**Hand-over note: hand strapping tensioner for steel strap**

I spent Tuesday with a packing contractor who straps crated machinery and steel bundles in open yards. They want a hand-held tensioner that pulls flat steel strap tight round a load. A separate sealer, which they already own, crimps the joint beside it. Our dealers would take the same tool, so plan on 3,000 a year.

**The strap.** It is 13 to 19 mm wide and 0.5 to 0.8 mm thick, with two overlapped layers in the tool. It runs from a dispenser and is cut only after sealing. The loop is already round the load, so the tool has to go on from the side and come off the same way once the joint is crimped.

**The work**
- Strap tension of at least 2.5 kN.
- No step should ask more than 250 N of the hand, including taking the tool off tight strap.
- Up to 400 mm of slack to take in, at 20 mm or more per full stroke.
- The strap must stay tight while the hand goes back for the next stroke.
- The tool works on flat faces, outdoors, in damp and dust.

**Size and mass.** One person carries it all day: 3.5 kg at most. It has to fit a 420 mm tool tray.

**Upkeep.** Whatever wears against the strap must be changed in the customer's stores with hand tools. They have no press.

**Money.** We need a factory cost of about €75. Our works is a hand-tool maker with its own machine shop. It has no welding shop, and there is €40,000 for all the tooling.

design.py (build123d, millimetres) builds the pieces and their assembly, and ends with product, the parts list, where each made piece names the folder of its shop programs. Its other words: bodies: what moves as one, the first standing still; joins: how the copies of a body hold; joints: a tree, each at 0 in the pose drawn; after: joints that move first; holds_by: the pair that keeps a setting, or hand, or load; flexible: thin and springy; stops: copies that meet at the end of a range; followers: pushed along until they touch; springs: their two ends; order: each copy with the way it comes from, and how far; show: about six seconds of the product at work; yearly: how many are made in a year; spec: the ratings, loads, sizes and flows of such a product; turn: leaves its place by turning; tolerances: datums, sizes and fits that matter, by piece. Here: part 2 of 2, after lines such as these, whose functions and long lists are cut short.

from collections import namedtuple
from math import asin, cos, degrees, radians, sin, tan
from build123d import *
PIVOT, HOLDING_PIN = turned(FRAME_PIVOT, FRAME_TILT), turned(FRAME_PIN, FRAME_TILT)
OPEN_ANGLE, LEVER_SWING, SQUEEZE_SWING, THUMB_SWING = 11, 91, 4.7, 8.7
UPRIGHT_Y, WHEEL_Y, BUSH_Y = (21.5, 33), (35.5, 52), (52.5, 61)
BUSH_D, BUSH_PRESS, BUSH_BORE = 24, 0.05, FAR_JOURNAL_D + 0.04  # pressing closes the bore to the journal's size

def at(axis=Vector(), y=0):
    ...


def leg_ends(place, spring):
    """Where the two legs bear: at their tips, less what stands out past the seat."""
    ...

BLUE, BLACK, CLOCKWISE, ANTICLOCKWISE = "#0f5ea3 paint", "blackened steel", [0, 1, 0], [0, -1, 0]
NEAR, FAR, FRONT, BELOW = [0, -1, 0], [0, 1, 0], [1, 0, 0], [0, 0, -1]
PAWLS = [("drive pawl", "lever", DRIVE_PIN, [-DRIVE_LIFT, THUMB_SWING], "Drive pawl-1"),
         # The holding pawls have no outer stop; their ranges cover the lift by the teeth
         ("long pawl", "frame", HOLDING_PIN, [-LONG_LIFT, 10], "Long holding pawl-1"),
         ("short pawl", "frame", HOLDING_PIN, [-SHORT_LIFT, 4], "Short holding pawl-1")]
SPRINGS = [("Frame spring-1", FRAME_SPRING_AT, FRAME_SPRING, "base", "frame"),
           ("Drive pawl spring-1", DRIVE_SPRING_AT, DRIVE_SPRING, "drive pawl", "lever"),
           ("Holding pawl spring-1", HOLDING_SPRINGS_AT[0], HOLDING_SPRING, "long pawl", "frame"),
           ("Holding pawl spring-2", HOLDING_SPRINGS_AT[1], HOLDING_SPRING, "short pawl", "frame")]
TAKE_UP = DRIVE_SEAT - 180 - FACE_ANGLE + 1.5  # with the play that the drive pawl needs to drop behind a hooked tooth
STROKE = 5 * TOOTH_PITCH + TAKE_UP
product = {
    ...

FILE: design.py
    "bodies": {  # pins, clips and springs have play or flex, and count with what carries them
        "base": ["Base-1"],
        "frame": ["Swing frame-1", "Bush-1", "Pivot pin-1", "Large E-clip-2", "Holding pin-1", "Small E-clip-1",
                  "Holding pawl spring-1", "Holding pawl spring-2"],
        "wheel": ["Shaft-1", "Feed wheel-1", "Ratchet wheel-1", "Large E-clip-1"],
        "lever": ["Lever-1", "Drive pawl pin-1", "Drive pawl spring-1"],
        **{name: [copy] for name, *_, copy in PAWLS},
    },
    "joins": [["Bush-1", "Swing frame-1", "press"], ["Drive pawl pin-1", "Lever-1", "press"], ["Guide pin-1", "Base-1", "press"],
              ["Lock wire-1", "Base-1", "clamp"]],  # the wire springs outward in two holes and keys the plug by its slot
    "joints": [
        {"name": "open", "type": "hinge", "on": "base", "moves": "frame", "at": at(PIVOT, 37), "axis": ANTICLOCKWISE,
         "range": [0, OPEN_ANGLE], "after": {"lever": SQUEEZE_SWING}},  # the lever, rocking on the loop, lifts the frame as it turns
        {"name": "feed", "type": "hinge", "on": "frame", "moves": "wheel", "at": at(y=16), "axis": ANTICLOCKWISE},  # the pawls drive and hold it one way
        {"name": "lever", "type": "hinge", "on": "frame", "moves": "lever", "at": at(), "axis": CLOCKWISE,
         "range": [0, LEVER_SWING], "holds_by": "hand"},
        *[{"name": name, "type": "hinge", "on": on, "moves": name, "at": at(pin), "axis": CLOCKWISE, "range": swing}
          for name, on, pin, swing, _ in PAWLS],
    ],
    "stops": [{"joint": "open", "at": 0, "between": ["Swing frame-1", "Gap screw, thread lock-1"]},
              {"joint": "open", "at": OPEN_ANGLE, "between": ["Shaft-1", "Base-1"]},
              {"joint": "lever", "at": 0, "between": ["Lever-1", "Base-1"]},  # a rest: pressing on opens the frame
              {"joint": "lever", "at": LEVER_SWING, "between": ["Lever-1", "Swing frame-1"]},
              {"joint": "drive pawl", "at": THUMB_SWING, "between": ["Drive pawl-1", "Lever-1"]}],
    "followers": [{"joint": name, "between": [copy, "Ratchet wheel-1"], "toward": -1} for name, *_, copy in PAWLS],
    "springs": [{"copy": copy, "from": [first, leg_ends(place, spring)[0]], "to": [last, leg_ends(place, spring)[1]]}
                for copy, place, spring, first, last in SPRINGS],
    "order": [  # springs go in as they sit, though each is wound up in fitting
        {"put": ["Base-1"]},
        {"put": ["Gripper plug-1"], "from": BELOW, "travel": 12},
        {"put": ["Lock wire-1"], "from": BELOW, "travel": 10},
        {"put": ["Guide pin-1"], "from": NEAR, "travel": 14},
        {"put": ["Gap screw, thread lock-1"], "from": BELOW, "travel": 42},
        {"put": ["Frame spring-1"], "from": NEAR, "travel": 20},
        {"put": ["Feed wheel-1"], "from": FAR, "travel": 40},
        {"group": "head", "steps": [
            {"put": ["Swing frame-1"]},
            {"put": ["Bush-1"], "from": FAR, "travel": 12},
            {"group": "short", "steps": [{"put": ["Short holding pawl-1"]}, {"put": ["Holding pawl spring-2"], "from": BELOW, "travel": 30}]},
            {"put": ["@short"], "from": FRONT, "travel": 30},
            {"group": "long", "steps": [{"put": ["Long holding pawl-1"]}, {"put": ["Holding pawl spring-1"], "from": BELOW, "travel": 30}]},
            {"put": ["@long"], "from": FRONT, "travel": 30},
            {"put": ["Holding pin-1"], "from": FAR, "travel": 85},
            {"put": ["Small E-clip-1"], "from": [-0.64, 0, 0.77], "travel": 11}]},
        {"put": ["@head"], "from": [1, 0, 0.25], "travel": 80},
        {"put": ["Pivot pin-1"], "from": NEAR, "travel": 55},
        {"put": ["Large E-clip-2"], "from": BELOW, "travel": 14},
        {"group": "handle", "steps": [
            {"put": ["Lever-1"]},
            {"group": "pawl", "steps": [{"put": ["Drive pawl-1"]}, {"put": ["Drive pawl spring-1"], "from": FAR, "travel": 8}]},
            {"put": ["@pawl"], "from": FRONT, "travel": 65},
            {"put": ["Drive pawl pin-1"], "from": NEAR, "travel": 26},
            {"put": ["Ratchet wheel-1"], "from": FRONT, "travel": 45}]},
        {"put": ["@handle"], "turn": {"at": at(Vector(75, 90)), "axis": CLOCKWISE, "angle": 5}, "from": [-0.5, 0, 0.87], "travel": 70},  # hooked in under the pawls
        {"put": ["Shaft-1"], "from": FAR, "travel": 90},
        {"put": ["Large E-clip-1"], "from": [0.26, 0, -0.97], "travel": 14},
    ],
    "spec": {"grams": 3076, "size": [380, None, None],
             "loads": [{"joint": "lever", "newtons": 250}, {"joint": "feed", "newton_metres": 80}]},
    "tolerances": {"Bush": {"features": [{"at": [(BUSH_D + BUSH_PRESS) / 2, 0, sum(BUSH_Y) / 2], "size": "js7"}]}},
    "show": [{"move": {"open": OPEN_ANGLE, "lever": SQUEEZE_SWING}, "seconds": 0.8},
             {"move": {"open": 0, "lever": 0}, "seconds": 0.6},
             {"move": {"lever": STROKE}, "seconds": 1},
             {"move": {"lever": 0, "feed": STROKE}, "seconds": 1.2},
             {"move": {"lever": TAKE_UP, "feed": STROKE - TAKE_UP}, "seconds": 0.2},
             {"move": {"lever": STROKE}, "seconds": 1},
             {"move": {"lever": 0, "feed": 2 * STROKE - TAKE_UP}, "seconds": 1.2}],
}
